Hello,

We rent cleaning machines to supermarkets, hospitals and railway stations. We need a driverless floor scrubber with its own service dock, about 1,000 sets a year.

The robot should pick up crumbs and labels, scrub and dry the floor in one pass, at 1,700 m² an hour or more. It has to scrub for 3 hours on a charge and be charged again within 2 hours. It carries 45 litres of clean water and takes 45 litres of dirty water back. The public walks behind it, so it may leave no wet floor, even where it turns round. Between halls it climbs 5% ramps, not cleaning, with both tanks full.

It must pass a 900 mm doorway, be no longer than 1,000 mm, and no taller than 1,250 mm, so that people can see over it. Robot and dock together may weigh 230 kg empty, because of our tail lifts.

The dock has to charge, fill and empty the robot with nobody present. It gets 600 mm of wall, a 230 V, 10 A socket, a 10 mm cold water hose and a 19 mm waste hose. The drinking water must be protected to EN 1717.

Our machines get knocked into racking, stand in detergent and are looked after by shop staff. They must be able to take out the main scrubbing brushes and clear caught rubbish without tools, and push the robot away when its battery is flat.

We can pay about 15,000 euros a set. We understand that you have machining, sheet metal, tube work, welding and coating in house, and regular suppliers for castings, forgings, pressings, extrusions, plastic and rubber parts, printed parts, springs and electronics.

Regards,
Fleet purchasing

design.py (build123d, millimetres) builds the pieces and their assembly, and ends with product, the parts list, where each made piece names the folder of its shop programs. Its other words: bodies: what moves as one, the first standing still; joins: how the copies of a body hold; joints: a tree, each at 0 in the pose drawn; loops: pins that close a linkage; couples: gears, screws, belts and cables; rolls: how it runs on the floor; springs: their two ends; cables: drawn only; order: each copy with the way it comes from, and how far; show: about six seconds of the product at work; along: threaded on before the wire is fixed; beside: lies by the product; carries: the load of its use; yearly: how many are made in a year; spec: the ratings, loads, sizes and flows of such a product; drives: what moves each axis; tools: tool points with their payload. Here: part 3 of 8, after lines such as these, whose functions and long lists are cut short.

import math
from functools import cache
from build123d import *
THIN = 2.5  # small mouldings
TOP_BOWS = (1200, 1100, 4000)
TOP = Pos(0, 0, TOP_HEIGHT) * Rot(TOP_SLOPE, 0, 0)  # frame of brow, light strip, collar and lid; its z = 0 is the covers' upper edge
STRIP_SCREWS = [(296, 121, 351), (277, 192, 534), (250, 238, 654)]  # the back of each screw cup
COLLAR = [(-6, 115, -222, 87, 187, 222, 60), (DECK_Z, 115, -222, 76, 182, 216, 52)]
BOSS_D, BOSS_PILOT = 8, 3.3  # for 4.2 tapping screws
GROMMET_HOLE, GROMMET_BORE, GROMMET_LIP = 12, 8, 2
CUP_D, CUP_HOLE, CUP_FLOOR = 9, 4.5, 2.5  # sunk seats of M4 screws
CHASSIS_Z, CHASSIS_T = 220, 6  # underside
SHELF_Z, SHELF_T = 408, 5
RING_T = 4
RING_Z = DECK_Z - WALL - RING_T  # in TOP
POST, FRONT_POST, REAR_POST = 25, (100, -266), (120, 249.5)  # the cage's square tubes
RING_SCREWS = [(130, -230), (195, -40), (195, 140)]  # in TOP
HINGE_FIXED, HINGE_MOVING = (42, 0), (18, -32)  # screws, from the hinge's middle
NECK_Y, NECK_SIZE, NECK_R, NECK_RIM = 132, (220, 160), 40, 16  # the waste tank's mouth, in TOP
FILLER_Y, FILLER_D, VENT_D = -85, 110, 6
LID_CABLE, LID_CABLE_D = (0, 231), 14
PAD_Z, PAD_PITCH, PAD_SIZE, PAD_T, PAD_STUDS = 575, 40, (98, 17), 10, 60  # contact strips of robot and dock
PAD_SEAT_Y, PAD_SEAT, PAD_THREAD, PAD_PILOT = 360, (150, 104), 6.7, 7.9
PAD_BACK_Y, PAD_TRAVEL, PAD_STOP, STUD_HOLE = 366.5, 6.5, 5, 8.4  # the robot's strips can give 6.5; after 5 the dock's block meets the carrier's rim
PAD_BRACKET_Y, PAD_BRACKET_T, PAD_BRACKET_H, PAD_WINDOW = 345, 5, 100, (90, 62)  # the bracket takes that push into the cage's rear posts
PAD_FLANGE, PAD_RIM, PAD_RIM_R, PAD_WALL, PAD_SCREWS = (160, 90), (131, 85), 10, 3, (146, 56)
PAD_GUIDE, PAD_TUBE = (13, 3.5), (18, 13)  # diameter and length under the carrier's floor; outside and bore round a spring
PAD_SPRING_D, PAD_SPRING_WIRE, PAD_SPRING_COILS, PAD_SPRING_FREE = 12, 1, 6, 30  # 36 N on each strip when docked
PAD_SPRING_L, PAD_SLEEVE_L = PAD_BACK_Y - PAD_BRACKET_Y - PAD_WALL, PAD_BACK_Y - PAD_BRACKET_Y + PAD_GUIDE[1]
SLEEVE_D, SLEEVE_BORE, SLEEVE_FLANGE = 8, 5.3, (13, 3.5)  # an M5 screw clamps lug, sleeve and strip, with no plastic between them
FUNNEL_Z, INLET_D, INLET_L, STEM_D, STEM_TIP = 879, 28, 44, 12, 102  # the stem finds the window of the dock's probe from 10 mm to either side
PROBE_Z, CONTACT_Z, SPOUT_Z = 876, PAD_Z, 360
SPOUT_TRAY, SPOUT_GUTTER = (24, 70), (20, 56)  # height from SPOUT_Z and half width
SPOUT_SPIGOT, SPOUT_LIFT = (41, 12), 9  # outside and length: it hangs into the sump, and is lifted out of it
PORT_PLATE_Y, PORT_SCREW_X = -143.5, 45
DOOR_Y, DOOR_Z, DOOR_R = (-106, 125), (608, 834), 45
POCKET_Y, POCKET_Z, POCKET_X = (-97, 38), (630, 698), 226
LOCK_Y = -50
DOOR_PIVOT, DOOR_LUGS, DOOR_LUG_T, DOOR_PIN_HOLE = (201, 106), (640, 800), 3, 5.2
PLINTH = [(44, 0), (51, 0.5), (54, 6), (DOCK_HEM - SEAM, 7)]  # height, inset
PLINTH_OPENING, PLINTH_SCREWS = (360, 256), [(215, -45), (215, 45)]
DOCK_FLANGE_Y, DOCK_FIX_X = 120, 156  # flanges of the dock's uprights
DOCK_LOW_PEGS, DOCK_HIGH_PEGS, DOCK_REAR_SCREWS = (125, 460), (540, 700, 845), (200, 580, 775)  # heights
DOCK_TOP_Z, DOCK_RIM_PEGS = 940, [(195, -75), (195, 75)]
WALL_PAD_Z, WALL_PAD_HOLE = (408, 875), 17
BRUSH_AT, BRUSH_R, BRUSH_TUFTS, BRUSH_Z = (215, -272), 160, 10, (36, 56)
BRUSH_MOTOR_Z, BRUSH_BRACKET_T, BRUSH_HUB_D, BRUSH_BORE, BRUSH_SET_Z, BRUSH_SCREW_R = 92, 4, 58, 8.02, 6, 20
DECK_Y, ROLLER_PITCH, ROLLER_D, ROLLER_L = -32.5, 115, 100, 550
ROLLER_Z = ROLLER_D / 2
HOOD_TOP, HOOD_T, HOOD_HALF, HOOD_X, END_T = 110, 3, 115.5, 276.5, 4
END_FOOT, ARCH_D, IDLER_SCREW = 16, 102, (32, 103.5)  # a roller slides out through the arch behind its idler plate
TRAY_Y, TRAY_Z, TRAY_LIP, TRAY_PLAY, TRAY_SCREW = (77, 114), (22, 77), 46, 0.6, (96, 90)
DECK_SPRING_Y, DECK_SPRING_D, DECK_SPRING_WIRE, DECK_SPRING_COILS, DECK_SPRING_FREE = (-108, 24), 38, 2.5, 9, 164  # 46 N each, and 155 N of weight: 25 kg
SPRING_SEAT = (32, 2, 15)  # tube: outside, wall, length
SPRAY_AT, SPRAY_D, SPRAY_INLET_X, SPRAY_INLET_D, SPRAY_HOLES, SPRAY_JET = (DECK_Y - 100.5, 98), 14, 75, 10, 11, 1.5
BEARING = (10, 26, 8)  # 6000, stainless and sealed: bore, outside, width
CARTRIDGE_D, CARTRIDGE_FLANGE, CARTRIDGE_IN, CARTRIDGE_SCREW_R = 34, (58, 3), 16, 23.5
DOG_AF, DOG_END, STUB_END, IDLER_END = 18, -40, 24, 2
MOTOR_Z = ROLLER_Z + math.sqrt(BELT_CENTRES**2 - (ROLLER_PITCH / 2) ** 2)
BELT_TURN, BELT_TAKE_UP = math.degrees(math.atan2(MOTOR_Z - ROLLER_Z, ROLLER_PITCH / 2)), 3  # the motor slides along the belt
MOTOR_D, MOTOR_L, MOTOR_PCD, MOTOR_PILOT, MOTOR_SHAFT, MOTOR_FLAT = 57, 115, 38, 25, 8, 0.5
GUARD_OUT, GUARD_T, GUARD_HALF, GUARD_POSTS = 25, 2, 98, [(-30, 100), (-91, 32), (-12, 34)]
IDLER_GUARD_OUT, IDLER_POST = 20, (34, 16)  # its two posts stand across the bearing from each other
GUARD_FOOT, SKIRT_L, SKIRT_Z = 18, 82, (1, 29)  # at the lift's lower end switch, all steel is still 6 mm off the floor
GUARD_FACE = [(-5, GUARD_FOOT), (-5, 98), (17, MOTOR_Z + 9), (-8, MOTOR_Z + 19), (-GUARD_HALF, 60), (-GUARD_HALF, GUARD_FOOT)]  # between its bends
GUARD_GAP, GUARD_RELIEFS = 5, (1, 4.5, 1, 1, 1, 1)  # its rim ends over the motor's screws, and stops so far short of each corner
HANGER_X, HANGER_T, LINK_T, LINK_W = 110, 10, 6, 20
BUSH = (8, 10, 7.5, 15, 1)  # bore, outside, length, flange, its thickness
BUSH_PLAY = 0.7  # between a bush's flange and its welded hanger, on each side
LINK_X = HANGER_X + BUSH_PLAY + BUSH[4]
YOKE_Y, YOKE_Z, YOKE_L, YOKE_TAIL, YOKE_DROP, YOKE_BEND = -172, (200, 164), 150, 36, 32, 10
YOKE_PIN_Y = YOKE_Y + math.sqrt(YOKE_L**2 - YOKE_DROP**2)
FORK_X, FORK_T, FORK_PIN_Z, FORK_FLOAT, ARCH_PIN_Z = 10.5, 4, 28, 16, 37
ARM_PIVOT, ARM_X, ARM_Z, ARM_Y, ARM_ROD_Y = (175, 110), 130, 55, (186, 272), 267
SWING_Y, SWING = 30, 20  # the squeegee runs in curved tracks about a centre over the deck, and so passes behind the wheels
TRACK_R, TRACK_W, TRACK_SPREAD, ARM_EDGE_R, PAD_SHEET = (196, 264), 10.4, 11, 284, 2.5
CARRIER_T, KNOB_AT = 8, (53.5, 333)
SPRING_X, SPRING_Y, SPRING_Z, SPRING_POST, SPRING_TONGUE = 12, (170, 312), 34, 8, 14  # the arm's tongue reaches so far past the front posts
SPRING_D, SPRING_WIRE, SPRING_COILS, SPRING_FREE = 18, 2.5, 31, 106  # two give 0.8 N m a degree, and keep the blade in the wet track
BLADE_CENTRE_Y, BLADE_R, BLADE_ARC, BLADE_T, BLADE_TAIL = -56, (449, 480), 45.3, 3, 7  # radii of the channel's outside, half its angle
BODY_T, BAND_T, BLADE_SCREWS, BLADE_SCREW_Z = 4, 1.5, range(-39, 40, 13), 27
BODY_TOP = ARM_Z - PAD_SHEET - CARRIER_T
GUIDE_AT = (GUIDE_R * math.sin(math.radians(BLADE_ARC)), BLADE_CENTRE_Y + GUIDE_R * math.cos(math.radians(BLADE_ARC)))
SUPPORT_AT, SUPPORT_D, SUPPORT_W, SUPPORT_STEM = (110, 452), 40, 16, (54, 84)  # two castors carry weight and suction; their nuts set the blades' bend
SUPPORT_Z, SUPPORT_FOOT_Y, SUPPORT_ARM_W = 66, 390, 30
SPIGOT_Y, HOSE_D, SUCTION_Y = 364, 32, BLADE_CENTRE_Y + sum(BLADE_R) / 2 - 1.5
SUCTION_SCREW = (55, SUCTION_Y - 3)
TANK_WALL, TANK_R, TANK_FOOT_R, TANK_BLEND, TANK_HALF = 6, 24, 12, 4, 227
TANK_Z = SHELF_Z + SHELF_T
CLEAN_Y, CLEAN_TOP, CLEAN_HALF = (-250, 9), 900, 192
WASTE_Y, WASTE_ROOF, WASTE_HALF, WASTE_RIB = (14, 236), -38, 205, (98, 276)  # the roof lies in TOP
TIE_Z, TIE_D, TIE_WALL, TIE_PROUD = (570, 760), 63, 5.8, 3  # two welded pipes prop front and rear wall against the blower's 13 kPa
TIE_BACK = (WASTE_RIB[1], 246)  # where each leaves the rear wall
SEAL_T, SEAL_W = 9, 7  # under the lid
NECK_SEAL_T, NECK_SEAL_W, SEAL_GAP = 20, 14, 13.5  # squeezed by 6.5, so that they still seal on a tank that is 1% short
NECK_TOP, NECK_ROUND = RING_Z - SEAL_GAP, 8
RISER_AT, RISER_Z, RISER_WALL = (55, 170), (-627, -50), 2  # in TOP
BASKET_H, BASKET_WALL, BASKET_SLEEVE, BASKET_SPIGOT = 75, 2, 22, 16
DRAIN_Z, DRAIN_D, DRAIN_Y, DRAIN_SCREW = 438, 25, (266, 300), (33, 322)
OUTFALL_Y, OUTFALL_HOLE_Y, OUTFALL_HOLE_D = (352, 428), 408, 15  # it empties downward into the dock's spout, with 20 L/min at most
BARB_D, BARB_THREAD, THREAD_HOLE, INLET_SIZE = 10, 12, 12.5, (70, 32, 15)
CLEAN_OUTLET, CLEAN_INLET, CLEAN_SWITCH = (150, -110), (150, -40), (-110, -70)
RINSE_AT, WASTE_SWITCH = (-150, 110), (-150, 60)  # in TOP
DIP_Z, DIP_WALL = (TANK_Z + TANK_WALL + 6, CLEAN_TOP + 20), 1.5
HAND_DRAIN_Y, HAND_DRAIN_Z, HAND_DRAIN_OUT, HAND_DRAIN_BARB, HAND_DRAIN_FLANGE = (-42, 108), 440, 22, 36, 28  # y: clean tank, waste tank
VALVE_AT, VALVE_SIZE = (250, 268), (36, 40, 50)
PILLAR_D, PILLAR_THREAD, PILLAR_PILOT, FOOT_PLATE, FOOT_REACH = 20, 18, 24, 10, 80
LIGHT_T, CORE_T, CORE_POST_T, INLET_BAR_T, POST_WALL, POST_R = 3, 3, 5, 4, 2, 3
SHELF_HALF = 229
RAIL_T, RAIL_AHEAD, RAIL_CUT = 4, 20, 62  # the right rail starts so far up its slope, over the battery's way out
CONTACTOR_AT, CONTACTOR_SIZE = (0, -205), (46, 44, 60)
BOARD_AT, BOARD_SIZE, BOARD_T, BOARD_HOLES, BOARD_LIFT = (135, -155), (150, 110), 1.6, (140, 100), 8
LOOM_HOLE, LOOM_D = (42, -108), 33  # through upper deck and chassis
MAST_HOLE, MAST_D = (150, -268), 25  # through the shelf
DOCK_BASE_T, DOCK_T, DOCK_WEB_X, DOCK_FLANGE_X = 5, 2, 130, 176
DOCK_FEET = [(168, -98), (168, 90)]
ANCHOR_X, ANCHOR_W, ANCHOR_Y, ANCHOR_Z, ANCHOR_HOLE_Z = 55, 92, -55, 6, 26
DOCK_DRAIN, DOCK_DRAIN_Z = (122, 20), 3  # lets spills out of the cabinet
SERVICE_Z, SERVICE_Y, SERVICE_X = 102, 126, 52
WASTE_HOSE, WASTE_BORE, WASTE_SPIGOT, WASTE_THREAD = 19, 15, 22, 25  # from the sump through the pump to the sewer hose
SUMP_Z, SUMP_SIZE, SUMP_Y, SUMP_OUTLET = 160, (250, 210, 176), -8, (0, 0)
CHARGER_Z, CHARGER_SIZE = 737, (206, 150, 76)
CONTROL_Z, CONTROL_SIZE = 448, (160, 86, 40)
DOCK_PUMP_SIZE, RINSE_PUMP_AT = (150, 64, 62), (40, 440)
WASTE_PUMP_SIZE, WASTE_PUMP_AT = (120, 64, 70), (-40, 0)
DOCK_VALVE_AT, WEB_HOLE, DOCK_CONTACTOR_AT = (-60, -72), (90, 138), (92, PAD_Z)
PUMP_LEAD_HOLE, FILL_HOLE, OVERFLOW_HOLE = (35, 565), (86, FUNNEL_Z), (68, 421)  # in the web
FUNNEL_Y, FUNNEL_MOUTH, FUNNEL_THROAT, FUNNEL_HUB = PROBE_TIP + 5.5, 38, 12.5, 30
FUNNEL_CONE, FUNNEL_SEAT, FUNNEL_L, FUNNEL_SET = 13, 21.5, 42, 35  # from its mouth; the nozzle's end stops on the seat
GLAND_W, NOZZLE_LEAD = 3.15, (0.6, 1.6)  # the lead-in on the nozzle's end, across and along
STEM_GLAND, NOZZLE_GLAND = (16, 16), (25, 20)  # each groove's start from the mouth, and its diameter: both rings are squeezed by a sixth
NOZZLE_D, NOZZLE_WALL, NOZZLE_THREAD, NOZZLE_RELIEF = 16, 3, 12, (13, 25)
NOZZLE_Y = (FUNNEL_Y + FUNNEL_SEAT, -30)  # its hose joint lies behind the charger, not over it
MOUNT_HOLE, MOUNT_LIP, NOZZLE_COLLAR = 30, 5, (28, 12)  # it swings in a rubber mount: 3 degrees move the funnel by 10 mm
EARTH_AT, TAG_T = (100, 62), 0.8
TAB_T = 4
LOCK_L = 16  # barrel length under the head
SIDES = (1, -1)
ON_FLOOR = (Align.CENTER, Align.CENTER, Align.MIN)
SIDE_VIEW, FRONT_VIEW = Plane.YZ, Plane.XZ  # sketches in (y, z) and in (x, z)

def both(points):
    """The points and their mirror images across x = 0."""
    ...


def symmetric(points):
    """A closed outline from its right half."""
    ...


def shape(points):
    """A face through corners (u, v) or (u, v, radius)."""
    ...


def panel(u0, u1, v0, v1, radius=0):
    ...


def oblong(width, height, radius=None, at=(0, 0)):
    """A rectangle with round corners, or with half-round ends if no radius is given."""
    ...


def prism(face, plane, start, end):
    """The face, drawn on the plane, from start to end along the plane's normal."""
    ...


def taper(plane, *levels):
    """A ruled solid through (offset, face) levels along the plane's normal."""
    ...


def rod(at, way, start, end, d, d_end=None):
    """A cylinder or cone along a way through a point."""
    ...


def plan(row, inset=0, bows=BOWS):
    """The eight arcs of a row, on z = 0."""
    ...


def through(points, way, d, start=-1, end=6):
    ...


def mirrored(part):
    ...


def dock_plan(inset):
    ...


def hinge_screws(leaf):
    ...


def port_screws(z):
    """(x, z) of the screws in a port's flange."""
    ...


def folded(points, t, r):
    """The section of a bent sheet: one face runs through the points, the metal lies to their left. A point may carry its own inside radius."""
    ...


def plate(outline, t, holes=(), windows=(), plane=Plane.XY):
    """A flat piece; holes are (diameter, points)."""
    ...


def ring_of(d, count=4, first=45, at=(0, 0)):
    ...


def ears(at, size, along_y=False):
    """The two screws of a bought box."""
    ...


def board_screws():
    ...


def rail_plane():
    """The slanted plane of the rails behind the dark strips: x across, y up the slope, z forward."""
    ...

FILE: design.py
def rail(screws, low=None):
    plane = rail_plane()
    spots = [plane.to_local_coords(Vector(p)) for p in screws]
    back = SHELF_HALF + SHELF_T
    edge = [(p.X - 12, p.Y + s * 12) for p in spots for s in (-1, 1)]
    edge[0] = edge[0][0], low or edge[0][1]
    with BuildPart() as bar:
        add(plate(shape([(back, edge[0][1]), *edge, (back - 12, edge[-1][1]), (back, 150)]), RAIL_T, plane=plane))
        for p in spots:
            with BuildSketch(Plane(plane.from_local_coords((0, p.Y, 0)), x_dir=(1, 0, 0), z_dir=-plane.y_dir)):
                add(folded([(p.X, p.Z - 8), (p.X, RAIL_T), (p.X - 13, RAIL_T)], RAIL_T, RAIL_T))
            extrude(amount=12, both=True)
        add(through(screws, (-1, 0, 0), 4, 0, RAIL_T), mode=Mode.SUBTRACT)
    return bar.part


def make_left_rail():
    return rail(STRIP_SCREWS)


def make_right_rail():
    return mirrored(rail(STRIP_SCREWS[1:], RAIL_CUT))


def post(y):
    """A square tube from its foot plate up to the sloping top plate."""
    with BuildPart() as tube:
        with BuildSketch():
            RectangleRounded(POST, POST, POST_R)
            RectangleRounded(POST - 2 * POST_WALL, POST - 2 * POST_WALL, POST_R - POST_WALL, mode=Mode.SUBTRACT)
        extrude(amount=700)
        split(bisect_by=Plane(Pos(0, -y, -TANK_Z - FOOT_PLATE) * TOP).offset(RING_Z), keep=Keep.BOTTOM)
    return tube.part


def make_front_post():
    return post(FRONT_POST[1])


def make_rear_post():
    return post(REAR_POST[1])


def make_post_foot():
    return plate(panel(-POST / 2 - 3, FOOT_REACH + 13, -POST / 2, POST / 2, 3), FOOT_PLATE, [(9, [(FOOT_REACH, 0)])])


def mouths(inset):
    """Outlines of the tanks' necks, in TOP."""
    with BuildSketch() as filler:
        with Locations((0, FILLER_Y)):
            Circle(FILLER_D / 2 - inset)
    return oblong(NECK_SIZE[0] - 2 * inset, NECK_SIZE[1] - 2 * inset, NECK_R - inset, (0, NECK_Y)), filler.face()


def make_top_plate():
    """In TOP."""
    holes = [(4, both(RING_SCREWS) + hinge_screws(HINGE_FIXED)), (LID_CABLE_D, [LID_CABLE])]
    windows = [*mouths(NECK_RIM), *(oblong(80, 190, 25, (s * 115, -95)) for s in SIDES)]
    return plate(Face(plan(COLLAR[1], 4, TOP_BOWS)), RING_T, holes, windows, Plane.XY.offset(RING_Z))


def make_inlet_bar():
    return plate(
        oblong(2 * REAR_POST[0] + POST - 8, 36, 3, (0, FUNNEL_Z)), INLET_BAR_T, [(4, ears((0, FUNNEL_Z), INLET_SIZE))],
        plane=FRONT_VIEW.offset(-REAR_POST[1] - POST / 2 - INLET_BAR_T),
    )


def make_contact_bracket():
    x, y = REAR_POST[0] + PAD_BRACKET_T / 2, REAR_POST[1] + POST / 2
    with BuildPart() as bracket:
        with BuildSketch(Plane.XY.offset(PAD_Z)):
            add(folded([(x, y), (x, PAD_BRACKET_Y), (-x, PAD_BRACKET_Y), (-x, y)], PAD_BRACKET_T, PAD_BRACKET_T))
        extrude(amount=PAD_BRACKET_H / 2, both=True)
        with BuildSketch(FRONT_VIEW.offset(-PAD_BRACKET_Y)):
            add(oblong(*PAD_WINDOW, 8, (0, PAD_Z)))
            with Locations((0, PAD_Z)):
                with GridLocations(*PAD_SCREWS, 2, 2):
                    Circle(2)  # M4
        extrude(amount=PAD_BRACKET_T, mode=Mode.SUBTRACT)
    return bracket.part


# ================================================================ brush deck and its lift
def make_hood():
    front, rear, roof = DECK_Y - HOOD_HALF, DECK_Y + HOOD_HALF, TRAY_Z[1] + 1 + HOOD_T
    with BuildPart() as hood:
        with BuildSketch(SIDE_VIEW):
            add(folded([(TRAY_Y[1], roof), (rear, roof), (rear, HOOD_TOP), (front, HOOD_TOP), (front, 22)], HOOD_T, HOOD_T))
        extrude(amount=HOOD_X, both=True)
        add(rod((SPRAY_INLET_X, SPRAY_AT[0], HOOD_TOP), (0, 0, -1), 0, HOOD_T, SPRAY_INLET_D), mode=Mode.SUBTRACT)
    return hood.part


def roller_spots():
    """On an end plate: the driven roller, then the idle one."""
    return [(-s * ROLLER_PITCH / 2, ROLLER_Z) for s in SIDES]


def cartridge_screws(at=(0, 0)):
    return ring_of(2 * CARTRIDGE_SCREW_R, 2, 0, at)


def idler_screws():
    return [(ROLLER_PITCH / 2 + u, z) for u, z in both([IDLER_SCREW])]


def idler_posts():
    return [(ROLLER_PITCH / 2 + s * IDLER_POST[0], ROLLER_Z + s * IDLER_POST[1]) for s in SIDES]


def end_plate(rear):
    """Its outer face is z = 0. The tray lies toward +x if rear is 1, toward -x if it is -1."""
    driven, idle = roller_spots()
    near, far = (y - DECK_Y + s * TRAY_PLAY for y, s in zip(TRAY_Y, (-1, 1)))
    crown = [(HOOD_HALF + 2, HOOD_TOP + 3, 4), (50, HOOD_TOP + 3, 10), (28, MOTOR_Z + 30, 14)]
    corners = [
        (-HOOD_HALF - 2, END_FOOT, 3), (far + 9, END_FOOT, 6), (far + 9, HOOD_TOP + 3, 20), *crown[1:], *((-u, *rest) for u, *rest in crown[::-1])
    ]
    with BuildPart() as end:
        with BuildSketch():
            add(shape([(rear * u, *rest) for u, *rest in corners[::rear]]))
            add(oblong(ARCH_D, 2 * ARCH_D, None, (idle[0], ROLLER_Z - ARCH_D / 2)), mode=Mode.SUBTRACT)
            add(panel(*sorted((idle[0] if rear > 0 else -near, rear * far)), TRAY_Z[0] - TRAY_PLAY / 2, TRAY_Z[1] + TRAY_PLAY, 1), mode=Mode.SUBTRACT)
            with Locations(driven):
                Circle(CARTRIDGE_D / 2 + 0.1, mode=Mode.SUBTRACT)
            with Locations(cartridge_screws(driven) + idler_screws() + GUARD_POSTS + [(TRAY_SCREW[0] - DECK_Y, TRAY_SCREW[1])] * (rear > 0)):
                Circle(2, mode=Mode.SUBTRACT)  # M4
            with Locations(Pos(0, MOTOR_Z) * Rot(0, 0, BELT_TURN)):
                SlotOverall(MOTOR_PILOT + 0.2 + BELT_TAKE_UP, MOTOR_PILOT + 0.2, mode=Mode.SUBTRACT)
                SlotOverall(MOTOR_PCD + CUP_HOLE + BELT_TAKE_UP, CUP_HOLE, mode=Mode.SUBTRACT)
                with GridLocations(0, MOTOR_PCD, 1, 2):
                    SlotOverall(CUP_HOLE + BELT_TAKE_UP, CUP_HOLE, mode=Mode.SUBTRACT)
        extrude(amount=-END_T)
    return end.part


def make_left_end_plate():
    return end_plate(1)


def make_right_end_plate():
    return end_plate(-1)


def make_idler_plate():
    """Shuts the arch, and carries the roller's idle bearing; it lies on the end plate."""
    _, idle = roller_spots()
    outline = Pos(idle[0], 0) * shape(symmetric([(40, GUARD_FOOT, 4), (ARCH_D / 2 - 0.5, 30, 6), (ARCH_D / 2 - 0.5, HOOD_TOP + 2, 6)]))
    return plate(outline, END_T, [(CARTRIDGE_D + 0.2, [idle]), (4, cartridge_screws(idle) + idler_posts()), (4.3, idler_screws())])


def make_side_guard():
    """Its folded rim keeps fingers out of the belt, and leaves the idler plate free. It drains toward the floor."""
    corners, face, bend = [Vector(p) for p in GUARD_FACE], GUARD_OUT + GUARD_T, 2 * GUARD_T
    with BuildPart() as guard:
        add(plate(shape(GUARD_FACE), GUARD_T, [(CUP_HOLE, GUARD_POSTS)], plane=Plane.XY.offset(GUARD_OUT)))
        for start, end, first, last in zip(corners, corners[1:], GUARD_RELIEFS, GUARD_RELIEFS[1:]):
            along = (end - start).normalized()
            with BuildSketch(Plane(start + along * first, x_dir=(along.Y, -along.X, 0), z_dir=-along)):
                add(folded([(bend, GUARD_GAP), (bend, face), (-GUARD_T, face)], GUARD_T, GUARD_T))
            extrude(amount=(end - start).length - first - last, dir=along)
    return guard.part


def make_idler_guard():
    """Goes with the idler plate, and leaves its thumb screws free."""
    outline = shape([(1, GUARD_FOOT, 4), (SKIRT_L + 8, GUARD_FOOT, 4), (GUARD_HALF, GUARD_FOOT + 8, 4), (GUARD_HALF, 82, 6), (1, 82, 6)])
    return plate(outline, GUARD_T, [(CUP_HOLE, idler_posts())], plane=Plane.XY.offset(END_T + IDLER_GUARD_OUT))


def make_skirt():
    return plate(panel(-SKIRT_L / 2, SKIRT_L / 2, *SKIRT_Z, 2), BLADE_T)


def make_spring_seat():
    return tube(*SPRING_SEAT)


def make_deck_seat():
    return tube(*SPRING_SEAT)


def make_deck_spring():
    return tube(DECK_SPRING_D, DECK_SPRING_WIRE, CHASSIS_Z - HOOD_TOP)


def make_deck_lug():
    pins = [(YOKE_PIN_Y, z - YOKE_DROP) for z in YOKE_Z]
    return plate(
        shape(
            [(YOKE_PIN_Y - 40, HOOD_TOP), (YOKE_PIN_Y + 60, HOOD_TOP), (YOKE_PIN_Y + 11, pins[0][1] + 10, 9), (YOKE_PIN_Y - 12, pins[0][1] + 10, 9)]
        ),
        HANGER_T, [(6, pins)],
    )


def make_rod_fork():
    """The pin lifts by the slot's upper end. At work it stands free in the slot, and deck or squeegee follow the floor."""
    return plate(
        shape(symmetric([(16, 0), (11, FORK_PIN_Z + 11, 9)])), FORK_T, windows=[oblong(6.2, 6.2 + FORK_FLOAT, None, (0, FORK_PIN_Z - FORK_FLOAT / 2))]
    )


def tube(d, wall, length):
    with BuildPart() as pipe:
        with BuildSketch():
            Circle(d / 2)
            Circle(d / 2 - wall, mode=Mode.SUBTRACT)
        extrude(amount=length)
    return pipe.part

def spray_holes():
    return [HOOD_X + (k - (SPRAY_HOLES - 1) / 2) * 50 for k in range(SPRAY_HOLES)]


def make_spray_bar():
    """Along z; +y is up."""
    with BuildPart() as bar:
        add(tube(SPRAY_D, 1, 2 * HOOD_X))
        add(
            [
                rod((0, 0, HOOD_X + SPRAY_INLET_X), (0, 1, 0), 0, SPRAY_D, SPRAY_INLET_D),
                *through([(0, 0, z) for z in spray_holes()], (1, -1, 0), SPRAY_JET, 0, SPRAY_D),
            ],
            mode=Mode.SUBTRACT,
        )
    return bar.part


def make_yoke():
    """Both links of one level, bent from one flat bar; it pivots about x."""
    x, end = LINK_X + LINK_T, YOKE_L + LINK_W / 2
    with BuildPart() as yoke:
        with BuildSketch():
            add(folded([(-x, end), (-x, -YOKE_TAIL), (x, -YOKE_TAIL), (x, end)], LINK_T, YOKE_BEND))
        extrude(amount=LINK_W / 2, both=True)
        with BuildSketch(SIDE_VIEW):
            with Locations((0, 0), (YOKE_L, 0)):
                Circle(BUSH[1] / 2)
        extrude(amount=x, both=True, mode=Mode.SUBTRACT)
    return yoke.part


def turned(points):
    """A piece turned about z from (radius, z) corners."""
    with BuildPart() as piece:
        with BuildSketch(FRONT_VIEW):
            add(shape(points))
        revolve(axis=Axis.Z)
    return piece.part


def cartridge_profile():
    (flange, high), seat, barrel = CARTRIDGE_FLANGE, BEARING[1] / 2 - 0.005, CARTRIDGE_D / 2  # seat M7
    inside = [(seat + 0.5, -CARTRIDGE_IN), (seat, 0.5 - CARTRIDGE_IN), (seat, 1), (seat - 2, 1), (seat - 2, high)]
    outside = [(barrel - 0.6, -CARTRIDGE_IN), (barrel, 0.6 - CARTRIDGE_IN), (barrel, 0), (flange / 2, 0), (flange / 2, high)]
    return inside, outside


def make_bearing_housing():
    inside, outside = cartridge_profile()
    with BuildPart() as housing:
        add(turned(inside + outside[::-1]))
        with Locations([(x, y, CARTRIDGE_FLANGE[1]) for x, y in cartridge_screws()]):
            Hole(CUP_HOLE / 2)
    return housing.part


def stub_profile(end):
    journal, seat = BEARING[0] / 2 + 0.003, 1 - 2 * BEARING[2]
    return [
        (journal - 0.5, end), (journal, end - 0.5), (journal, seat), (7, seat), (7, seat - 3), (DOG_AF / 2 - 1, seat - 3),
        (DOG_AF / 2 + 1.5, seat - 5.5),
    ]


def stub(end):
    """From hexagon bar: the hexagon lies in the roller's core."""
    with BuildPart() as shaft:
        with BuildSketch(Plane.XY.offset(DOG_END)):
            RegularPolygon(DOG_AF / 2, 6, major_radius=False)
        extrude(amount=end - DOG_END)
        add(turned([(0, end), *stub_profile(end), (DOG_AF / 2 + 1.5, DOG_END + 2.5), (DOG_AF / 2 - 1, DOG_END), (0, DOG_END)]), mode=Mode.INTERSECT)
    return shaft.part


def make_stub_shaft():
    return stub(STUB_END)


def make_idler_shaft():
    return stub(IDLER_END)


def tray_box(inset):
    def level(z, draft):
        half = HOOD_X + END_T + THIN - draft - inset
        return z, panel(-half, half, TRAY_Y[0] + draft + inset, TRAY_Y[1] - draft - inset, 4 - inset)

    return taper(Plane.XY, level(TRAY_Z[0] + inset, 1), level(TRAY_Z[1] + 0.02 * inset, 0))


def tray_mouth():
    """The rear roller throws into it."""
    return prism(shape(symmetric([(HOOD_X - 8, TRAY_LIP), (HOOD_X - 4, TRAY_Z[1] + 1)])), FRONT_VIEW, -TRAY_Y[0] - 5, -TRAY_Y[0] + 5)


def tray_moulding():
    """It lies in windows of both end plates, and is drawn out to the left by its tab."""
    with BuildPart() as tray:
        add(tray_box(0))
        with BuildSketch(SIDE_VIEW.offset(HOOD_X + END_T)):
            add(shape([(TRAY_SCREW[0] + u, *rest) for u, *rest in symmetric([(13, TRAY_Z[1] - 1), (11, TRAY_SCREW[1] + 10, 8)])]))
        extrude(amount=THIN)
        add([tray_box(THIN), tray_mouth()], mode=Mode.SUBTRACT)
        with BuildSketch(Plane.XY.offset(TRAY_Z[0])):  # drain slots
            with Locations((0, sum(TRAY_Y) / 2)):
                with GridLocations(24, 0, 22, 1):
                    SlotOverall(16, 3, rotation=90)
        extrude(amount=THIN, mode=Mode.SUBTRACT)
    return tray.part


def make_debris_tray():
    with BuildPart() as tray:
        add(tray_moulding())
        add(rod((HOOD_X + END_T, *TRAY_SCREW), (1, 0, 0), 0, THIN, CUP_HOLE), mode=Mode.SUBTRACT)
    return tray.part


def brush_hub_profile():
    high = BRUSH_MOTOR_Z - 10 - BRUSH_Z[1]
    return [(10.5, high), (11, high - 0.5), (11, 13), (BRUSH_HUB_D / 2 - 1, 13), (BRUSH_HUB_D / 2, 12), (BRUSH_HUB_D / 2, 0)]


def make_brush_hub():
    high = brush_hub_profile()[0][1]
    with BuildPart() as hub:
        add(turned([(BRUSH_BORE / 2, 0), (BRUSH_BORE / 2, high), *brush_hub_profile()]))
        add(  # M4 on the shaft's flat, M5 for the brush
            [rod((0, 0, high - BRUSH_SET_Z), (1, 0, 0), 0, 12, 4), *through(ring_of(2 * BRUSH_SCREW_R, 2, 90), (0, 0, 1), 5, 0, 13)],
            mode=Mode.SUBTRACT,
        )
    return hub.part


# ================================================================ squeegee but for its end
def on_track(radius, turn):
    return radius * math.sin(math.radians(turn)), SWING_Y + radius * math.cos(math.radians(turn))


def make_squeegee_arm():
    x, (y, z) = ARM_X + BUSH_PLAY + BUSH[4] + LINK_T, ARM_PIVOT
    with BuildPart() as arm:
        with BuildSketch(FRONT_VIEW):
            add(folded([(-x, z + 20), (-x, ARM_Z), (x, ARM_Z), (x, z + 20)], LINK_T, 11.5))
        extrude(amount=-400)
        with BuildSketch(SIDE_VIEW):
            add(shape([(ARM_Y[0], ARM_Z - 1), (ARM_Y[1], ARM_Z - 1), (ARM_Y[1], 92, 8), (y + 4, z + 17, 11), (y - 17, z + 2, 11), (ARM_Y[0], 76)]))
            with Locations(ARM_PIVOT):
                Circle(BUSH[1] / 2, mode=Mode.SUBTRACT)
        extrude(amount=200, both=True, mode=Mode.INTERSECT)
        with BuildSketch(Plane.XY.offset(ARM_Z)):
            with Locations((0, SWING_Y)):
                Circle(ARM_EDGE_R)
            add(panel(-112, 112, ARM_Y[1] - 10, 400), mode=Mode.INTERSECT)
            add(panel(-SPRING_X - SPRING_TONGUE, SPRING_X + SPRING_TONGUE, SPRING_Y[0] - SPRING_TONGUE, ARM_Y[0] + SPRING_TONGUE, 10))
        extrude(amount=LINK_T)
        with BuildSketch(Plane.XY.offset(ARM_Z)):  # the ends of the tracks stop the swing
            for radius, sweep in zip(TRACK_R, (SWING + TRACK_SPREAD, SWING)):
                SlotArc(Edge.make_three_point_arc(*(on_track(radius, turn) for turn in (-sweep, 0, sweep))), TRACK_W)
            with Locations(spring_posts(0)):
                Circle(3)  # M6
        extrude(amount=LINK_T, mode=Mode.SUBTRACT)
    return arm.part


def swing_screws():
    return [*both([on_track(TRACK_R[0], TRACK_SPREAD)]), on_track(TRACK_R[1], 0)]


def spring_posts(k):
    """The front pair stands on the arm, the rear pair on the carrier."""
    return both([(SPRING_X, SPRING_Y[k])])


def carrier_nose():
    x, y = swing_screws()[0]
    return x + 12, y - 12, 8


def make_slide_pad():
    return plate(shape(symmetric([carrier_nose(), (62, SPRING_Y[1] - 5, 8)])), PAD_SHEET, [(TRACK_W, swing_screws())])


def make_carrier():
    """The squeegee pulls out of its open notches if it snags."""
    outline = shape(symmetric([carrier_nose(), (KNOB_AT[0] + 15, KNOB_AT[1] + 9, 2)]))
    return plate(outline, CARRIER_T, [(6, swing_screws() + spring_posts(1))], [oblong(9, 39, None, (x, y + 15)) for x, y in both([KNOB_AT])])


def bowed(radius, tail):
    """Corners of a strip on the squeegee's arc, from right to left, with straight ends."""
    a = math.radians(BLADE_ARC)
    end = (radius * math.sin(a) + tail * math.cos(a), BLADE_CENTRE_Y + radius * math.cos(a) - tail * math.sin(a))
    return end, (0, BLADE_CENTRE_Y + radius / math.cos(a)), (-end[0], end[1])


def blade_screws(radius):
    """Places on the arc, with z pointing outward."""
    return [Pos(0, BLADE_CENTRE_Y, BLADE_SCREW_Z) * Rot(0, 0, turn) * Pos(0, radius, 0) * Rot(-90, 0, 0) for turn in BLADE_SCREWS]


def bowed_strip(radius, t, z0, z1, d, tail=BLADE_TAIL, wrap=0):
    """A strip that lies inside the radius. wrap: its ends turn in (+) or out (-) to shut the channel."""
    right, crown, left = bowed(radius, tail)
    points = [right, (*crown, radius - t), left]
    if wrap:
        a = math.radians(BLADE_ARC)
        tip = (right[0] - wrap * math.sin(a), right[1] - wrap * math.cos(a))
        points = [tip, *points, (-tip[0], tip[1])]
    with BuildPart() as strip:
        with BuildSketch(Plane.XY.offset(z0)):
            add(folded(points, t, t))
        extrude(amount=z1 - z0)
        with Locations(blade_screws(radius)):
            Cylinder(d / 2, 4 * t, mode=Mode.SUBTRACT)
    return strip.part


def make_squeegee_top():
    (right, crown, left), (inner_right, inner_crown, inner_left) = (bowed(r, BLADE_TAIL) for r in reversed(BLADE_R))
    with BuildSketch() as outline:
        add(shape([right, (*crown, BLADE_R[1]), left, inner_left, (*inner_crown, BLADE_R[0]), inner_right]))
        add(panel(-KNOB_AT[0] - 16, KNOB_AT[0] + 16, KNOB_AT[1] - 14, SUCTION_Y - 7, 6))
    return plate(
        outline.face(), BODY_T, [(9, both([KNOB_AT])), (5, both([GUIDE_AT])), (4, both([SUCTION_SCREW]))], [oblong(76, 16, None, (0, SUCTION_Y))],
        Plane.XY.offset(BODY_TOP - BODY_T),
    )


def make_front_wall():
    return bowed_strip(BLADE_R[0] + BODY_T, BODY_T, 14, BODY_TOP - BODY_T, 4)


def make_rear_wall():
    return bowed_strip(BLADE_R[1], BODY_T, 14, BODY_TOP - BODY_T, 4)


def make_front_blade():
    with BuildPart() as blade:
        add(bowed_strip(BLADE_R[0], BLADE_T, 0, BODY_TOP - BODY_T, CUP_HOLE, BLADE_TAIL + 4, -11))
        with Locations([Pos(0, BLADE_CENTRE_Y, 0) * Rot(0, 0, turn) * Pos(0, BLADE_R[0], 0) for turn in range(-35, 36, 10)]):  # notches let the water in
            Box(8, 4 * BLADE_T, 12, mode=Mode.SUBTRACT)
    return blade.part


def make_rear_blade():
    return bowed_strip(BLADE_R[1] + BLADE_T, BLADE_T, 0, BODY_TOP + 8, CUP_HOLE, BLADE_TAIL + 7, 22.5)


def make_front_band():
    return bowed_strip(BLADE_R[0] - BLADE_T, BAND_T, 16, 38, CUP_HOLE)


def make_rear_band():
    return bowed_strip(BLADE_R[1] + BLADE_T + BAND_T, BAND_T, 16, 38, CUP_HOLE)


def suction_body(inset):
    def level(z, grow):
        return z, panel(inset - 44 - grow, 44 + grow - inset, SPIGOT_Y - 19 - grow + inset, SUCTION_Y + 12 + grow - inset, 10 - inset)

    box = taper(Plane.XY, level(BODY_TOP - 0.1 * inset, 0), level(BODY_TOP + 20 - inset, -0.8))
    return box.fuse(rod((0, SPIGOT_Y, BODY_TOP), (0, 0, 1), 10, 50 + 0.1 * inset, HOSE_D - 2 * inset, HOSE_D - 1 - 2 * inset))


def make_suction_hood():
    with BuildPart() as hood:
        add(suction_body(0))
        with BuildSketch(Plane.XY.offset(BODY_TOP)):
            add(oblong(2 * SUCTION_SCREW[0] + 14, 16, None, (0, SUCTION_SCREW[1])))
            with Locations(both([SUCTION_SCREW])):
                Circle(CUP_HOLE / 2, mode=Mode.SUBTRACT)
        extrude(amount=THIN)
        add(suction_body(THIN), mode=Mode.SUBTRACT)
    return hood.part


def make_support_arm():
    """Stands on the squeegee's top, and reaches over the rear blade."""
    with BuildPart() as arm:
        with BuildSketch(SIDE_VIEW):
            add(folded([(SUPPORT_AT[1] + 13, SUPPORT_Z), (SUPPORT_FOOT_Y, SUPPORT_Z), (SUPPORT_FOOT_Y, BODY_TOP)], BODY_T, BODY_T))
        extrude(amount=SUPPORT_ARM_W / 2, both=True)
        add(rod((0, SUPPORT_AT[1], SUPPORT_Z), (0, 0, -1), 0, BODY_T, 8.5), mode=Mode.SUBTRACT)
    return arm.part


def make_centring_spring():
    return tube(SPRING_D, SPRING_WIRE, SPRING_Y[1] - SPRING_Y[0] - SPRING_POST)


# ================================================================ tanks
def rounded(solid, radius):
    return solid.fillet(radius, solid.edges())


def blended(body, other, radius):
    """The two as one, with a round in the corner between them."""
    whole = body.fuse(other)
    return whole.fillet(radius, [edge for edge in whole.edges() if max(solid.shell().distance_to(edge @ 0.37) for solid in (body, other)) < 1e-3])


def tank_body(y0, y1, top_half, roof, mouth, inset, rib=None):
    """A tank that narrows upward to the roof plane, with a neck, and with grooves that stiffen it."""
    lean = (top_half - TANK_HALF) / 500
    front = shape(symmetric([(TANK_HALF - inset + lean * z, TANK_Z + z) for z in (-100, 700)]))
    block = rounded(prism(front, FRONT_VIEW, -y1 + inset, -y0 - inset).split(roof.offset(-inset), Keep.BOTTOM), TANK_R - inset)
    neck = prism(mouth, Plane.XY, -100, NECK_TOP - inset)
    block = blended(block, TOP * neck.fillet(NECK_ROUND - inset, neck.faces().sort_by(Axis.Z)[-1].edges()), TANK_BLEND + inset)
    block = (blended(block, rib, TANK_BLEND + inset) if rib else block).split(Plane.XY.offset(TANK_Z + inset))
    block = block.fillet(TANK_FOOT_R - inset, block.faces().sort_by(Axis.Z)[0].edges())
    grooves = [
        rod((0, y, z), (1, 0, 0), -300, 300, 32 + 2 * inset)
        for y, heights in ((y0 - 9, (640, 830) if rib else (560, 720)), (y1 + 9, (830,) if rib else (560, 720)))
        for z in heights
    ]
    grooves += [rod((s * (TANK_HALF + lean * (640 - TANK_Z) + 9), 0, 640), (0, 1, 0), -300, 300, 32 + 2 * inset) for s in SIDES]
    return block.cut(*grooves)


def on_flank(top_half, y, z):
    """A place on a tank's left wall: z points outward, x to the rear."""
    lean = (top_half - TANK_HALF) / 500
    return Location(Plane((TANK_HALF + lean * (z - TANK_Z), y, z), x_dir=(0, 1, 0), z_dir=(1, 0, -lean)))


def hand_drains():
    return [on_flank(half, y, HAND_DRAIN_Z) for half, y in zip((CLEAN_HALF, WASTE_HALF), HAND_DRAIN_Y)]


def elbow_hole(at):
    return at * rod((0, 0, 0), (0, 0, -1), -1, TANK_WALL + 1, WASTE_SPIGOT)


@cache
def clean_body(inset):
    return tank_body(*CLEAN_Y, CLEAN_HALF, Plane.XY.offset(CLEAN_TOP), mouths(inset)[1], inset)


@cache
def waste_body(inset):
    half, back = WASTE_RIB
    rib = prism(
        shape([(150, TANK_Z - 40), (back - inset, TANK_Z - 40), (back - inset, 600), (215 - 1.03 * inset, 860), (150, 860)]), SIDE_VIEW, inset - half,
        half - inset,
    )
    return tank_body(*WASTE_Y, WASTE_HALF, Plane(TOP).offset(WASTE_ROOF), mouths(inset)[0], inset, rounded(rib, 14 - inset))


def make_clean_tank():
    with BuildPart() as tank:
        add(clean_body(0))
        add(clean_body(TANK_WALL), mode=Mode.SUBTRACT)
        add(
            [
                TOP * prism(mouths(NECK_RIM)[1], Plane.XY, NECK_TOP - 8, NECK_TOP + 1), rod((*CLEAN_OUTLET, CLEAN_TOP), (0, 0, -1), -1, 8, BARB_D),
                rod((*CLEAN_INLET, CLEAN_TOP), (0, 0, -1), -1, 8, BARB_THREAD), rod((*CLEAN_SWITCH, CLEAN_TOP), (0, 0, -1), -1, 8, THREAD_HOLE),
                elbow_hole(hand_drains()[0]),
            ],
            mode=Mode.SUBTRACT,
        )
    return tank.part


def make_waste_tank():
    risers = [TOP * rod((*at, RISER_Z[0]), (0, 0, 1), 0, 45, HOSE_D) for at in both([RISER_AT])]
    with BuildPart() as tank:
        add(waste_body(0))
        add(waste_body(TANK_WALL), mode=Mode.SUBTRACT)
        add(
            [
                TOP * prism(mouths(NECK_RIM)[0], Plane.XY, NECK_TOP - 8, NECK_TOP + 1),
                *(TOP * rod((*at, WASTE_ROOF), (0, 0, -1), -1, 8, THREAD_HOLE) for at in (RINSE_AT, WASTE_SWITCH)),
                rod((0, WASTE_RIB[1], DRAIN_Z), (0, -1, 0), -1, 8, DRAIN_D), *risers, elbow_hole(hand_drains()[1]),
                *(rod((0, 0, z), (0, 1, 0), 0, 300, TIE_D) for z in TIE_Z),
            ],
            mode=Mode.SUBTRACT,
        )
    return tank.part


def make_riser():
    return tube(HOSE_D, RISER_WALL, RISER_Z[1] - RISER_Z[0])


def tie(k):
    return tube(TIE_D, TIE_WALL, TIE_BACK[k] - WASTE_Y[0] + 2 * TIE_PROUD)


def make_lower_tie():
    return tie(0)


def make_upper_tie():
    return tie(1)


def make_dip_tube():
    return tube(BARB_D, DIP_WALL, DIP_Z[1] - DIP_Z[0])


def make_drain_stub():
    return tube(DRAIN_D, RISER_WALL, DRAIN_Y[1] - DRAIN_Y[0])


def outfall_bore():
    """The depth of the full bore, and the height of the drill's point."""
    return OUTFALL_HOLE_Y + OUTFALL_HOLE_D / 2 + 1 - OUTFALL_Y[0], (DRAIN_D - 5) / 2 / math.tan(math.radians(59))


def make_outfall():
    """Along z; +y is up."""
    (depth, point), r, length = outfall_bore(), DRAIN_D / 2, OUTFALL_Y[1] - OUTFALL_Y[0]
    with BuildPart() as outfall:
        add(turned([(r - 2.5, 0), (r, 0), (r, length), (0, length), (0, depth + point), (r - 2.5, depth)]))
        add(rod((0, 0, OUTFALL_HOLE_Y - OUTFALL_Y[0]), (0, -1, 0), 0, DRAIN_D, OUTFALL_HOLE_D), mode=Mode.SUBTRACT)
    return outfall.part


def make_contact_carrier():
    """It lies on its bracket at z = 0. It guides the strips' sleeves, seats their springs, and stops the dock with its rim."""
    high, tube_top = PAD_BACK_Y + 2 * PAD_T - PAD_STOP - PAD_BRACKET_Y, PAD_WALL + PAD_SPRING_L - PAD_TRAVEL

    def rim(inset):
        return oblong(PAD_RIM[0] - 2 * inset, PAD_RIM[1] - 2 * inset, PAD_RIM_R - inset)

    with BuildPart() as carrier:
        with BuildSketch():
            RectangleRounded(*PAD_FLANGE, 6)
        extrude(amount=PAD_WALL)
        add(taper(Plane.XY, (PAD_WALL, rim(0)), (high, rim(0.35))).cut(taper(Plane.XY, (PAD_WALL, rim(PAD_WALL)), (high, rim(PAD_WALL - 0.35)))))
        with GridLocations(PAD_STUDS, PAD_PITCH, 2, 2):
            (outside, bore), (guide, below) = PAD_TUBE, PAD_GUIDE
            add(turned([
                (0, -below), (guide / 2 - 0.1, -below), (guide / 2, 0), (outside / 2, 0), (outside / 2, PAD_WALL), (outside / 2 - 0.2, tube_top),
                (bore / 2 + 0.2, tube_top), (bore / 2, PAD_WALL), (0, PAD_WALL),
            ]))
            Cylinder(STUD_HOLE / 2, 2 * tube_top, mode=Mode.SUBTRACT)
        with GridLocations(*PAD_SCREWS, 2, 2):
            Cylinder(CUP_HOLE / 2, 2 * PAD_WALL, mode=Mode.SUBTRACT)
    return carrier.part


def make_contact_spring():
    return tube(PAD_SPRING_D, PAD_SPRING_WIRE, PAD_SPRING_L)


def lid_seal(k):
    """A ring round the k-th mouth."""
    return plate(mouths(NECK_RIM - 1 - SEAL_W)[k], SEAL_T, windows=[mouths(NECK_RIM - 1)[k]])


def make_waste_seal():
    return lid_seal(0)


def make_filler_seal():
    return lid_seal(1)


def neck_seal(k):
    """It narrows toward the tank's neck on z = 0."""
    inner, outer = NECK_RIM - 1, NECK_RIM - 1 - NECK_SEAL_W
    with BuildPart() as seal:
        add(taper(Plane.XY, (0, mouths(outer + 4)[k]), (NECK_SEAL_T, mouths(outer)[k])))
        add(taper(Plane.XY, (0, mouths(inner - 0.5)[k]), (NECK_SEAL_T, mouths(inner)[k])), mode=Mode.SUBTRACT)
    return seal.part


def make_waste_neck_seal():
    return neck_seal(0)


def make_filler_neck_seal():
    return neck_seal(1)


def basket_body(inset):
    """About the riser's axis; the floor's underside is z = 0."""

    def level(z, grow):
        return z, panel(inset - 48 - grow, 33 + grow - inset, inset - 92 - grow, 23 + grow - inset, 22 - inset)

    return taper(Plane.XY, level(inset, -1.5), level(BASKET_H + 0.02 * inset, 0))


def make_basket():
    shoulder, bore = BASKET_SLEEVE + BASKET_WALL, HOSE_D - 2 * RISER_WALL
    with BuildPart() as basket:
        add(basket_body(0))
        add(basket_body(BASKET_WALL), mode=Mode.SUBTRACT)
        add(rod((0, 0, 0), (0, 0, 1), 1, shoulder, HOSE_D + 4.8, HOSE_D + 4.2))
        add(rod((0, 0, shoulder), (0, 0, 1), 0, BASKET_SPIGOT, HOSE_D, HOSE_D - 0.4))  # for the return bend
        add(rod((0, 0, 0), (0, 0, 1), 0, BASKET_SLEEVE, HOSE_D + 0.8, HOSE_D + 0.3), mode=Mode.SUBTRACT)  # slips over the riser, and sits on its end
        add(rod((0, 0, 0), (0, 0, 1), BASKET_SLEEVE, shoulder + BASKET_SPIGOT, bore, bore - 0.4), mode=Mode.SUBTRACT)
        with BuildSketch():
            with Locations((-8, -52)):
                with GridLocations(9, 28, 6, 2):
                    SlotOverall(22, 3.5, rotation=90)
        extrude(amount=BASKET_WALL, mode=Mode.SUBTRACT)
    return basket.part


def make_contact_strip():
    """Its back lies on z = 0."""
    with BuildPart() as strip:
        with BuildSketch():
            SlotOverall(*PAD_SIZE)
        extrude(amount=PAD_T)
        for d, depth in ((5, PAD_THREAD), (4.2, PAD_PILOT)):  # M5
            add(through(both([(PAD_STUDS / 2, 0, 0)]), (0, 0, 1), d, 0, depth), mode=Mode.SUBTRACT)
    return strip.part


def sleeve_profile(length):
    d, t = SLEEVE_FLANGE
    return [(SLEEVE_D / 2 - 0.3, 0), (SLEEVE_D / 2, 0.3), (SLEEVE_D / 2, length), (d / 2, length), (d / 2, length + t)]


def sleeve(length):
    """Carries the current from the lug on its flange to the strip on z = 0."""
    return turned([*sleeve_profile(length), (SLEEVE_BORE / 2, length + SLEEVE_FLANGE[1]), (SLEEVE_BORE / 2, 0)])


def make_contact_sleeve():
    """It slides in the carrier as the springs give."""
    return sleeve(PAD_SLEEVE_L)


def make_dock_sleeve():
    return sleeve(THIN)


def make_power_board():
    """Fuses, 12 V and 5 V, the stop circuit, the controller and the drivers of the small motors."""
    return plate(oblong(*BOARD_SIZE, 3), BOARD_T, [(3.2, [(x - BOARD_AT[0], y - BOARD_AT[1]) for x, y in board_screws()])])


# ================================================================ frame and sump of the dock, in DOCK
def dock_pump_screws():
    return ears(WASTE_PUMP_AT, WASTE_PUMP_SIZE) + ears(DOCK_VALVE_AT, VALVE_SIZE, True)


def make_dock_base():
    holes = [(9, both(DOCK_FEET)), (CUP_HOLE, both(PLINTH_SCREWS)), (4, [*dock_pump_screws(), EARTH_AT]), (12, [DOCK_DRAIN])]
    return plate(dock_plan(1), DOCK_BASE_T, holes, plane=Plane.XY.offset(PLINTH[0][0] - DOCK_BASE_T))


def make_dock_anchor():
    """Bolts to the floor through its foot."""
    top = PLINTH[0][0] - DOCK_BASE_T
    with BuildPart() as anchor:
        with BuildSketch(SIDE_VIEW):
            add(folded([(ANCHOR_Y - 55, ANCHOR_Z), (ANCHOR_Y, ANCHOR_Z), (ANCHOR_Y, top)], LIGHT_T, LIGHT_T))
        extrude(amount=ANCHOR_W / 2, both=True)
        add(
            [rod((0, ANCHOR_Y - 35, ANCHOR_Z), (0, 0, 1), 0, LIGHT_T, 9), rod((0, ANCHOR_Y, ANCHOR_HOLE_Z), (0, 1, 0), -LIGHT_T, LIGHT_T, 11)],
            mode=Mode.SUBTRACT,
        )
    return anchor.part


def make_dock_drain():
    return tube(12, 1, PLINTH[0][0] - DOCK_DRAIN_Z)


def rinse_pump_screws():
    return ears(RINSE_PUMP_AT, (0, DOCK_PUMP_SIZE[0]), True)


def make_dock_upright():
    """Front and rear flange have the same holes, so that it serves both sides."""
    holes = [(GROMMET_HOLE, DOCK_LOW_PEGS + DOCK_HIGH_PEGS), (5.4, DOCK_REAR_SCREWS), (9, WALL_PAD_Z)]
    with BuildPart() as upright:
        with BuildSketch(Plane.XY.offset(PLINTH[0][0])):
            add(folded(
                [(DOCK_FLANGE_X, DOCK_FLANGE_Y), (DOCK_WEB_X, DOCK_FLANGE_Y), (DOCK_WEB_X, -DOCK_FLANGE_Y), (DOCK_FLANGE_X, -DOCK_FLANGE_Y)], DOCK_T,
                DOCK_T,
            ))
        extrude(amount=DOCK_TOP_Z - DOCK_T - PLINTH[0][0])
        with BuildSketch(FRONT_VIEW):
            for d, heights in holes:
                with Locations([(DOCK_FIX_X, z) for z in heights]):
                    Circle(d / 2)
        extrude(amount=200, both=True, mode=Mode.SUBTRACT)
        with BuildSketch(SIDE_VIEW.offset(DOCK_WEB_X)):
            add(oblong(110, 170, 20, (0, sum(DOOR_Z) / 2)))  # reached through the door
            with Locations(both([WEB_HOLE, PUMP_LEAD_HOLE, FILL_HOLE])):
                Circle(MAST_D / 2)
            with Locations(both([OVERFLOW_HOLE])):
                Circle(LOOM_D / 2)
            with Locations(both(rinse_pump_screws())):
                Circle(BOSS_PILOT / 2)
        extrude(amount=DOCK_T, mode=Mode.SUBTRACT)
    return upright.part


def dock_box_screws():
    return ears((0, CHARGER_Z), CHARGER_SIZE) + ears((0, CONTROL_Z), CONTROL_SIZE) + ears(DOCK_CONTACTOR_AT, CONTACTOR_SIZE[1::-1], True)


def make_port_plate():
    x = DOCK_WEB_X
    with BuildPart() as ports:
        with BuildSketch(Plane.XY.offset(SPOUT_Z - 40)):
            add(folded([(-x, PORT_PLATE_Y + 45), (-x, PORT_PLATE_Y), (x, PORT_PLATE_Y), (x, PORT_PLATE_Y + 45)], DOCK_T, DOCK_T))
        extrude(amount=DOCK_TOP_Z - DOCK_T - SPOUT_Z + 40)
        with BuildSketch(FRONT_VIEW.offset(-PORT_PLATE_Y)):
            add([oblong(2 * SPOUT_TRAY[1] + 6, 54 + SPOUT_LIFT, 2, (0, SPOUT_Z + 2 + SPOUT_LIFT / 2)), oblong(100, 70, 10, (0, CONTACT_Z))])
            with Locations((0, FUNNEL_Z)):
                Circle(MOUNT_HOLE / 2)
            with Locations(port_screws(PROBE_Z) + port_screws(CONTACT_Z) + dock_box_screws()):
                Circle(BOSS_PILOT / 2)
        extrude(amount=-DOCK_T, mode=Mode.SUBTRACT)
    return ports.part


def nozzle_profile():
    """The outside, from the front end."""
    (across, along), r, length = NOZZLE_LEAD, NOZZLE_D / 2, NOZZLE_Y[1] - NOZZLE_Y[0]
    return [(r - across, length), (r, length - along), (r, 0)]


def make_dock_nozzle():
    """Its rear end is z = 0."""
    with BuildPart() as nozzle:
        add(tube(NOZZLE_D, NOZZLE_WALL, NOZZLE_Y[1] - NOZZLE_Y[0]))
        Cylinder(BARB_THREAD / 2, NOZZLE_THREAD, align=ON_FLOOR, mode=Mode.SUBTRACT)  # M12 x 1.5
        Cylinder(BARB_THREAD / 2 - 0.75, NOZZLE_THREAD + 4, align=ON_FLOOR, mode=Mode.SUBTRACT)
        tip, (d, depth) = (0, 0, NOZZLE_Y[1] - NOZZLE_Y[0]), NOZZLE_RELIEF  # room for the robot's stem
        add([rod(tip, (0, 0, -1), 0, depth, d), rod(tip, (0, 0, -1), depth, depth + 0.15 * d, d, d / 2)], mode=Mode.SUBTRACT)
        add(turned([(0, 0), *nozzle_profile()[::-1], (0, tip[2])]), mode=Mode.INTERSECT)
    return nozzle.part


def funnel_profile():
    """The cone from its mouth on z = 0; the socket and the outside from the far end."""
    mouth, throat, socket, hub = FUNNEL_MOUTH / 2, FUNNEL_THROAT / 2, NOZZLE_D / 2 + 0.03, FUNNEL_HUB / 2
    return (
        [(mouth, 0), (throat, FUNNEL_CONE)],
        [(socket + 0.6, FUNNEL_L), (socket, FUNNEL_L - 0.6), (socket, FUNNEL_SEAT), (throat, FUNNEL_SEAT)],
        [(hub - 0.6, FUNNEL_L), (hub, FUNNEL_L - 0.6), (hub, 10), (mouth + 2, 4), (mouth + 2, 0)],
    )


def make_funnel():
    """The robot's stem draws it into line. One O-ring seals on that stem and one on the nozzle, each in a groove of its own."""
    cone, socket, outside = funnel_profile()
    with BuildPart() as funnel:
        add(turned(cone + socket[::-1] + outside))
        add([rod((0, 0, z), (0, 0, 1), 0, GLAND_W, d) for z, d in (STEM_GLAND, NOZZLE_GLAND)], mode=Mode.SUBTRACT)
        add(rod((0, 0, FUNNEL_SET), (1, 0, 0), 0, FUNNEL_HUB, 4), mode=Mode.SUBTRACT)  # M4
    return funnel.part


def make_dock_top():
    return plate(dock_plan(28), DOCK_T, [(GROMMET_HOLE, both(DOCK_RIM_PEGS))], [oblong(180, 150, 20, (0, -10))], Plane.XY.offset(DOCK_TOP_Z - DOCK_T))

def make_sump_shelf():
    y0, y1 = (SUMP_Y + s * (SUMP_SIZE[1] / 2 + 1 + DOCK_T) for s in (-1, 1))
    with BuildPart() as shelf:
        with BuildSketch(SIDE_VIEW):
            add(folded([(y0, SUMP_Z + 30), (y0, SUMP_Z - DOCK_T), (y1, SUMP_Z - DOCK_T), (y1, SUMP_Z + 30)], DOCK_T, DOCK_T))
        extrude(amount=DOCK_WEB_X, both=True)
        for d, points in ((WASTE_SPIGOT + 16, [SUMP_OUTLET]), (14, [*dock_pump_screws(), EARTH_AT])):  # the small ones let a driver through
            add(through([(x, y, SUMP_Z) for x, y in points], (0, 0, -1), d, 0, DOCK_T), mode=Mode.SUBTRACT)
    return shelf.part


def make_service_plate():
    with BuildPart() as service:
        with BuildSketch(SIDE_VIEW):
            add(folded([(SERVICE_Y - 24, PLINTH[0][0]), (SERVICE_Y, PLINTH[0][0]), (SERVICE_Y, SERVICE_Z + 26)], LIGHT_T, LIGHT_T))
        extrude(amount=85, both=True)
        add(
            [
                rod((SERVICE_X, SERVICE_Y, SERVICE_Z), (0, -1, 0), 0, LIGHT_T, 16.4),
                rod((-SERVICE_X, SERVICE_Y, SERVICE_Z), (0, -1, 0), 0, LIGHT_T, THREAD_HOLE),
                rod((0, SERVICE_Y, SERVICE_Z), (0, -1, 0), 0, LIGHT_T, WASTE_THREAD + 0.5),
            ],
            mode=Mode.SUBTRACT,
        )
    return service.part


def make_hinge_tab():
    x, y = DOOR_PIVOT
    web = DOCK_WEB_X + DOCK_T
    return plate(
        shape([(web, y - 46), (x + 7, y - 46, 12), (x + 6, y + 6, 5.5), (x - 6, y + 6, 5.5), (x - 7, y - 28, 4), (web, y - 28)]), TAB_T,
        [(4, [DOOR_PIVOT])],
    )


def make_lock_keeper():
    web, x = DOCK_WEB_X + DOCK_T, POCKET_X - LOCK_L
    return plate(
        shape([(web, LOCK_Y - 55), (x + 4, LOCK_Y - 55, 6), (x + 8, LOCK_Y - 24, 2), (x, LOCK_Y - 24), (x, LOCK_Y - 41, 1), (web, LOCK_Y - 41)]),
        TAB_T,
    )


@cache
def sump_body(inset):
    width, depth, height = SUMP_SIZE
    return rounded(prism(oblong(width - 2 * inset, depth - 2 * inset, 0, (0, SUMP_Y)), Plane.XY, SUMP_Z + inset, SUMP_Z + height - inset), 14 - inset)
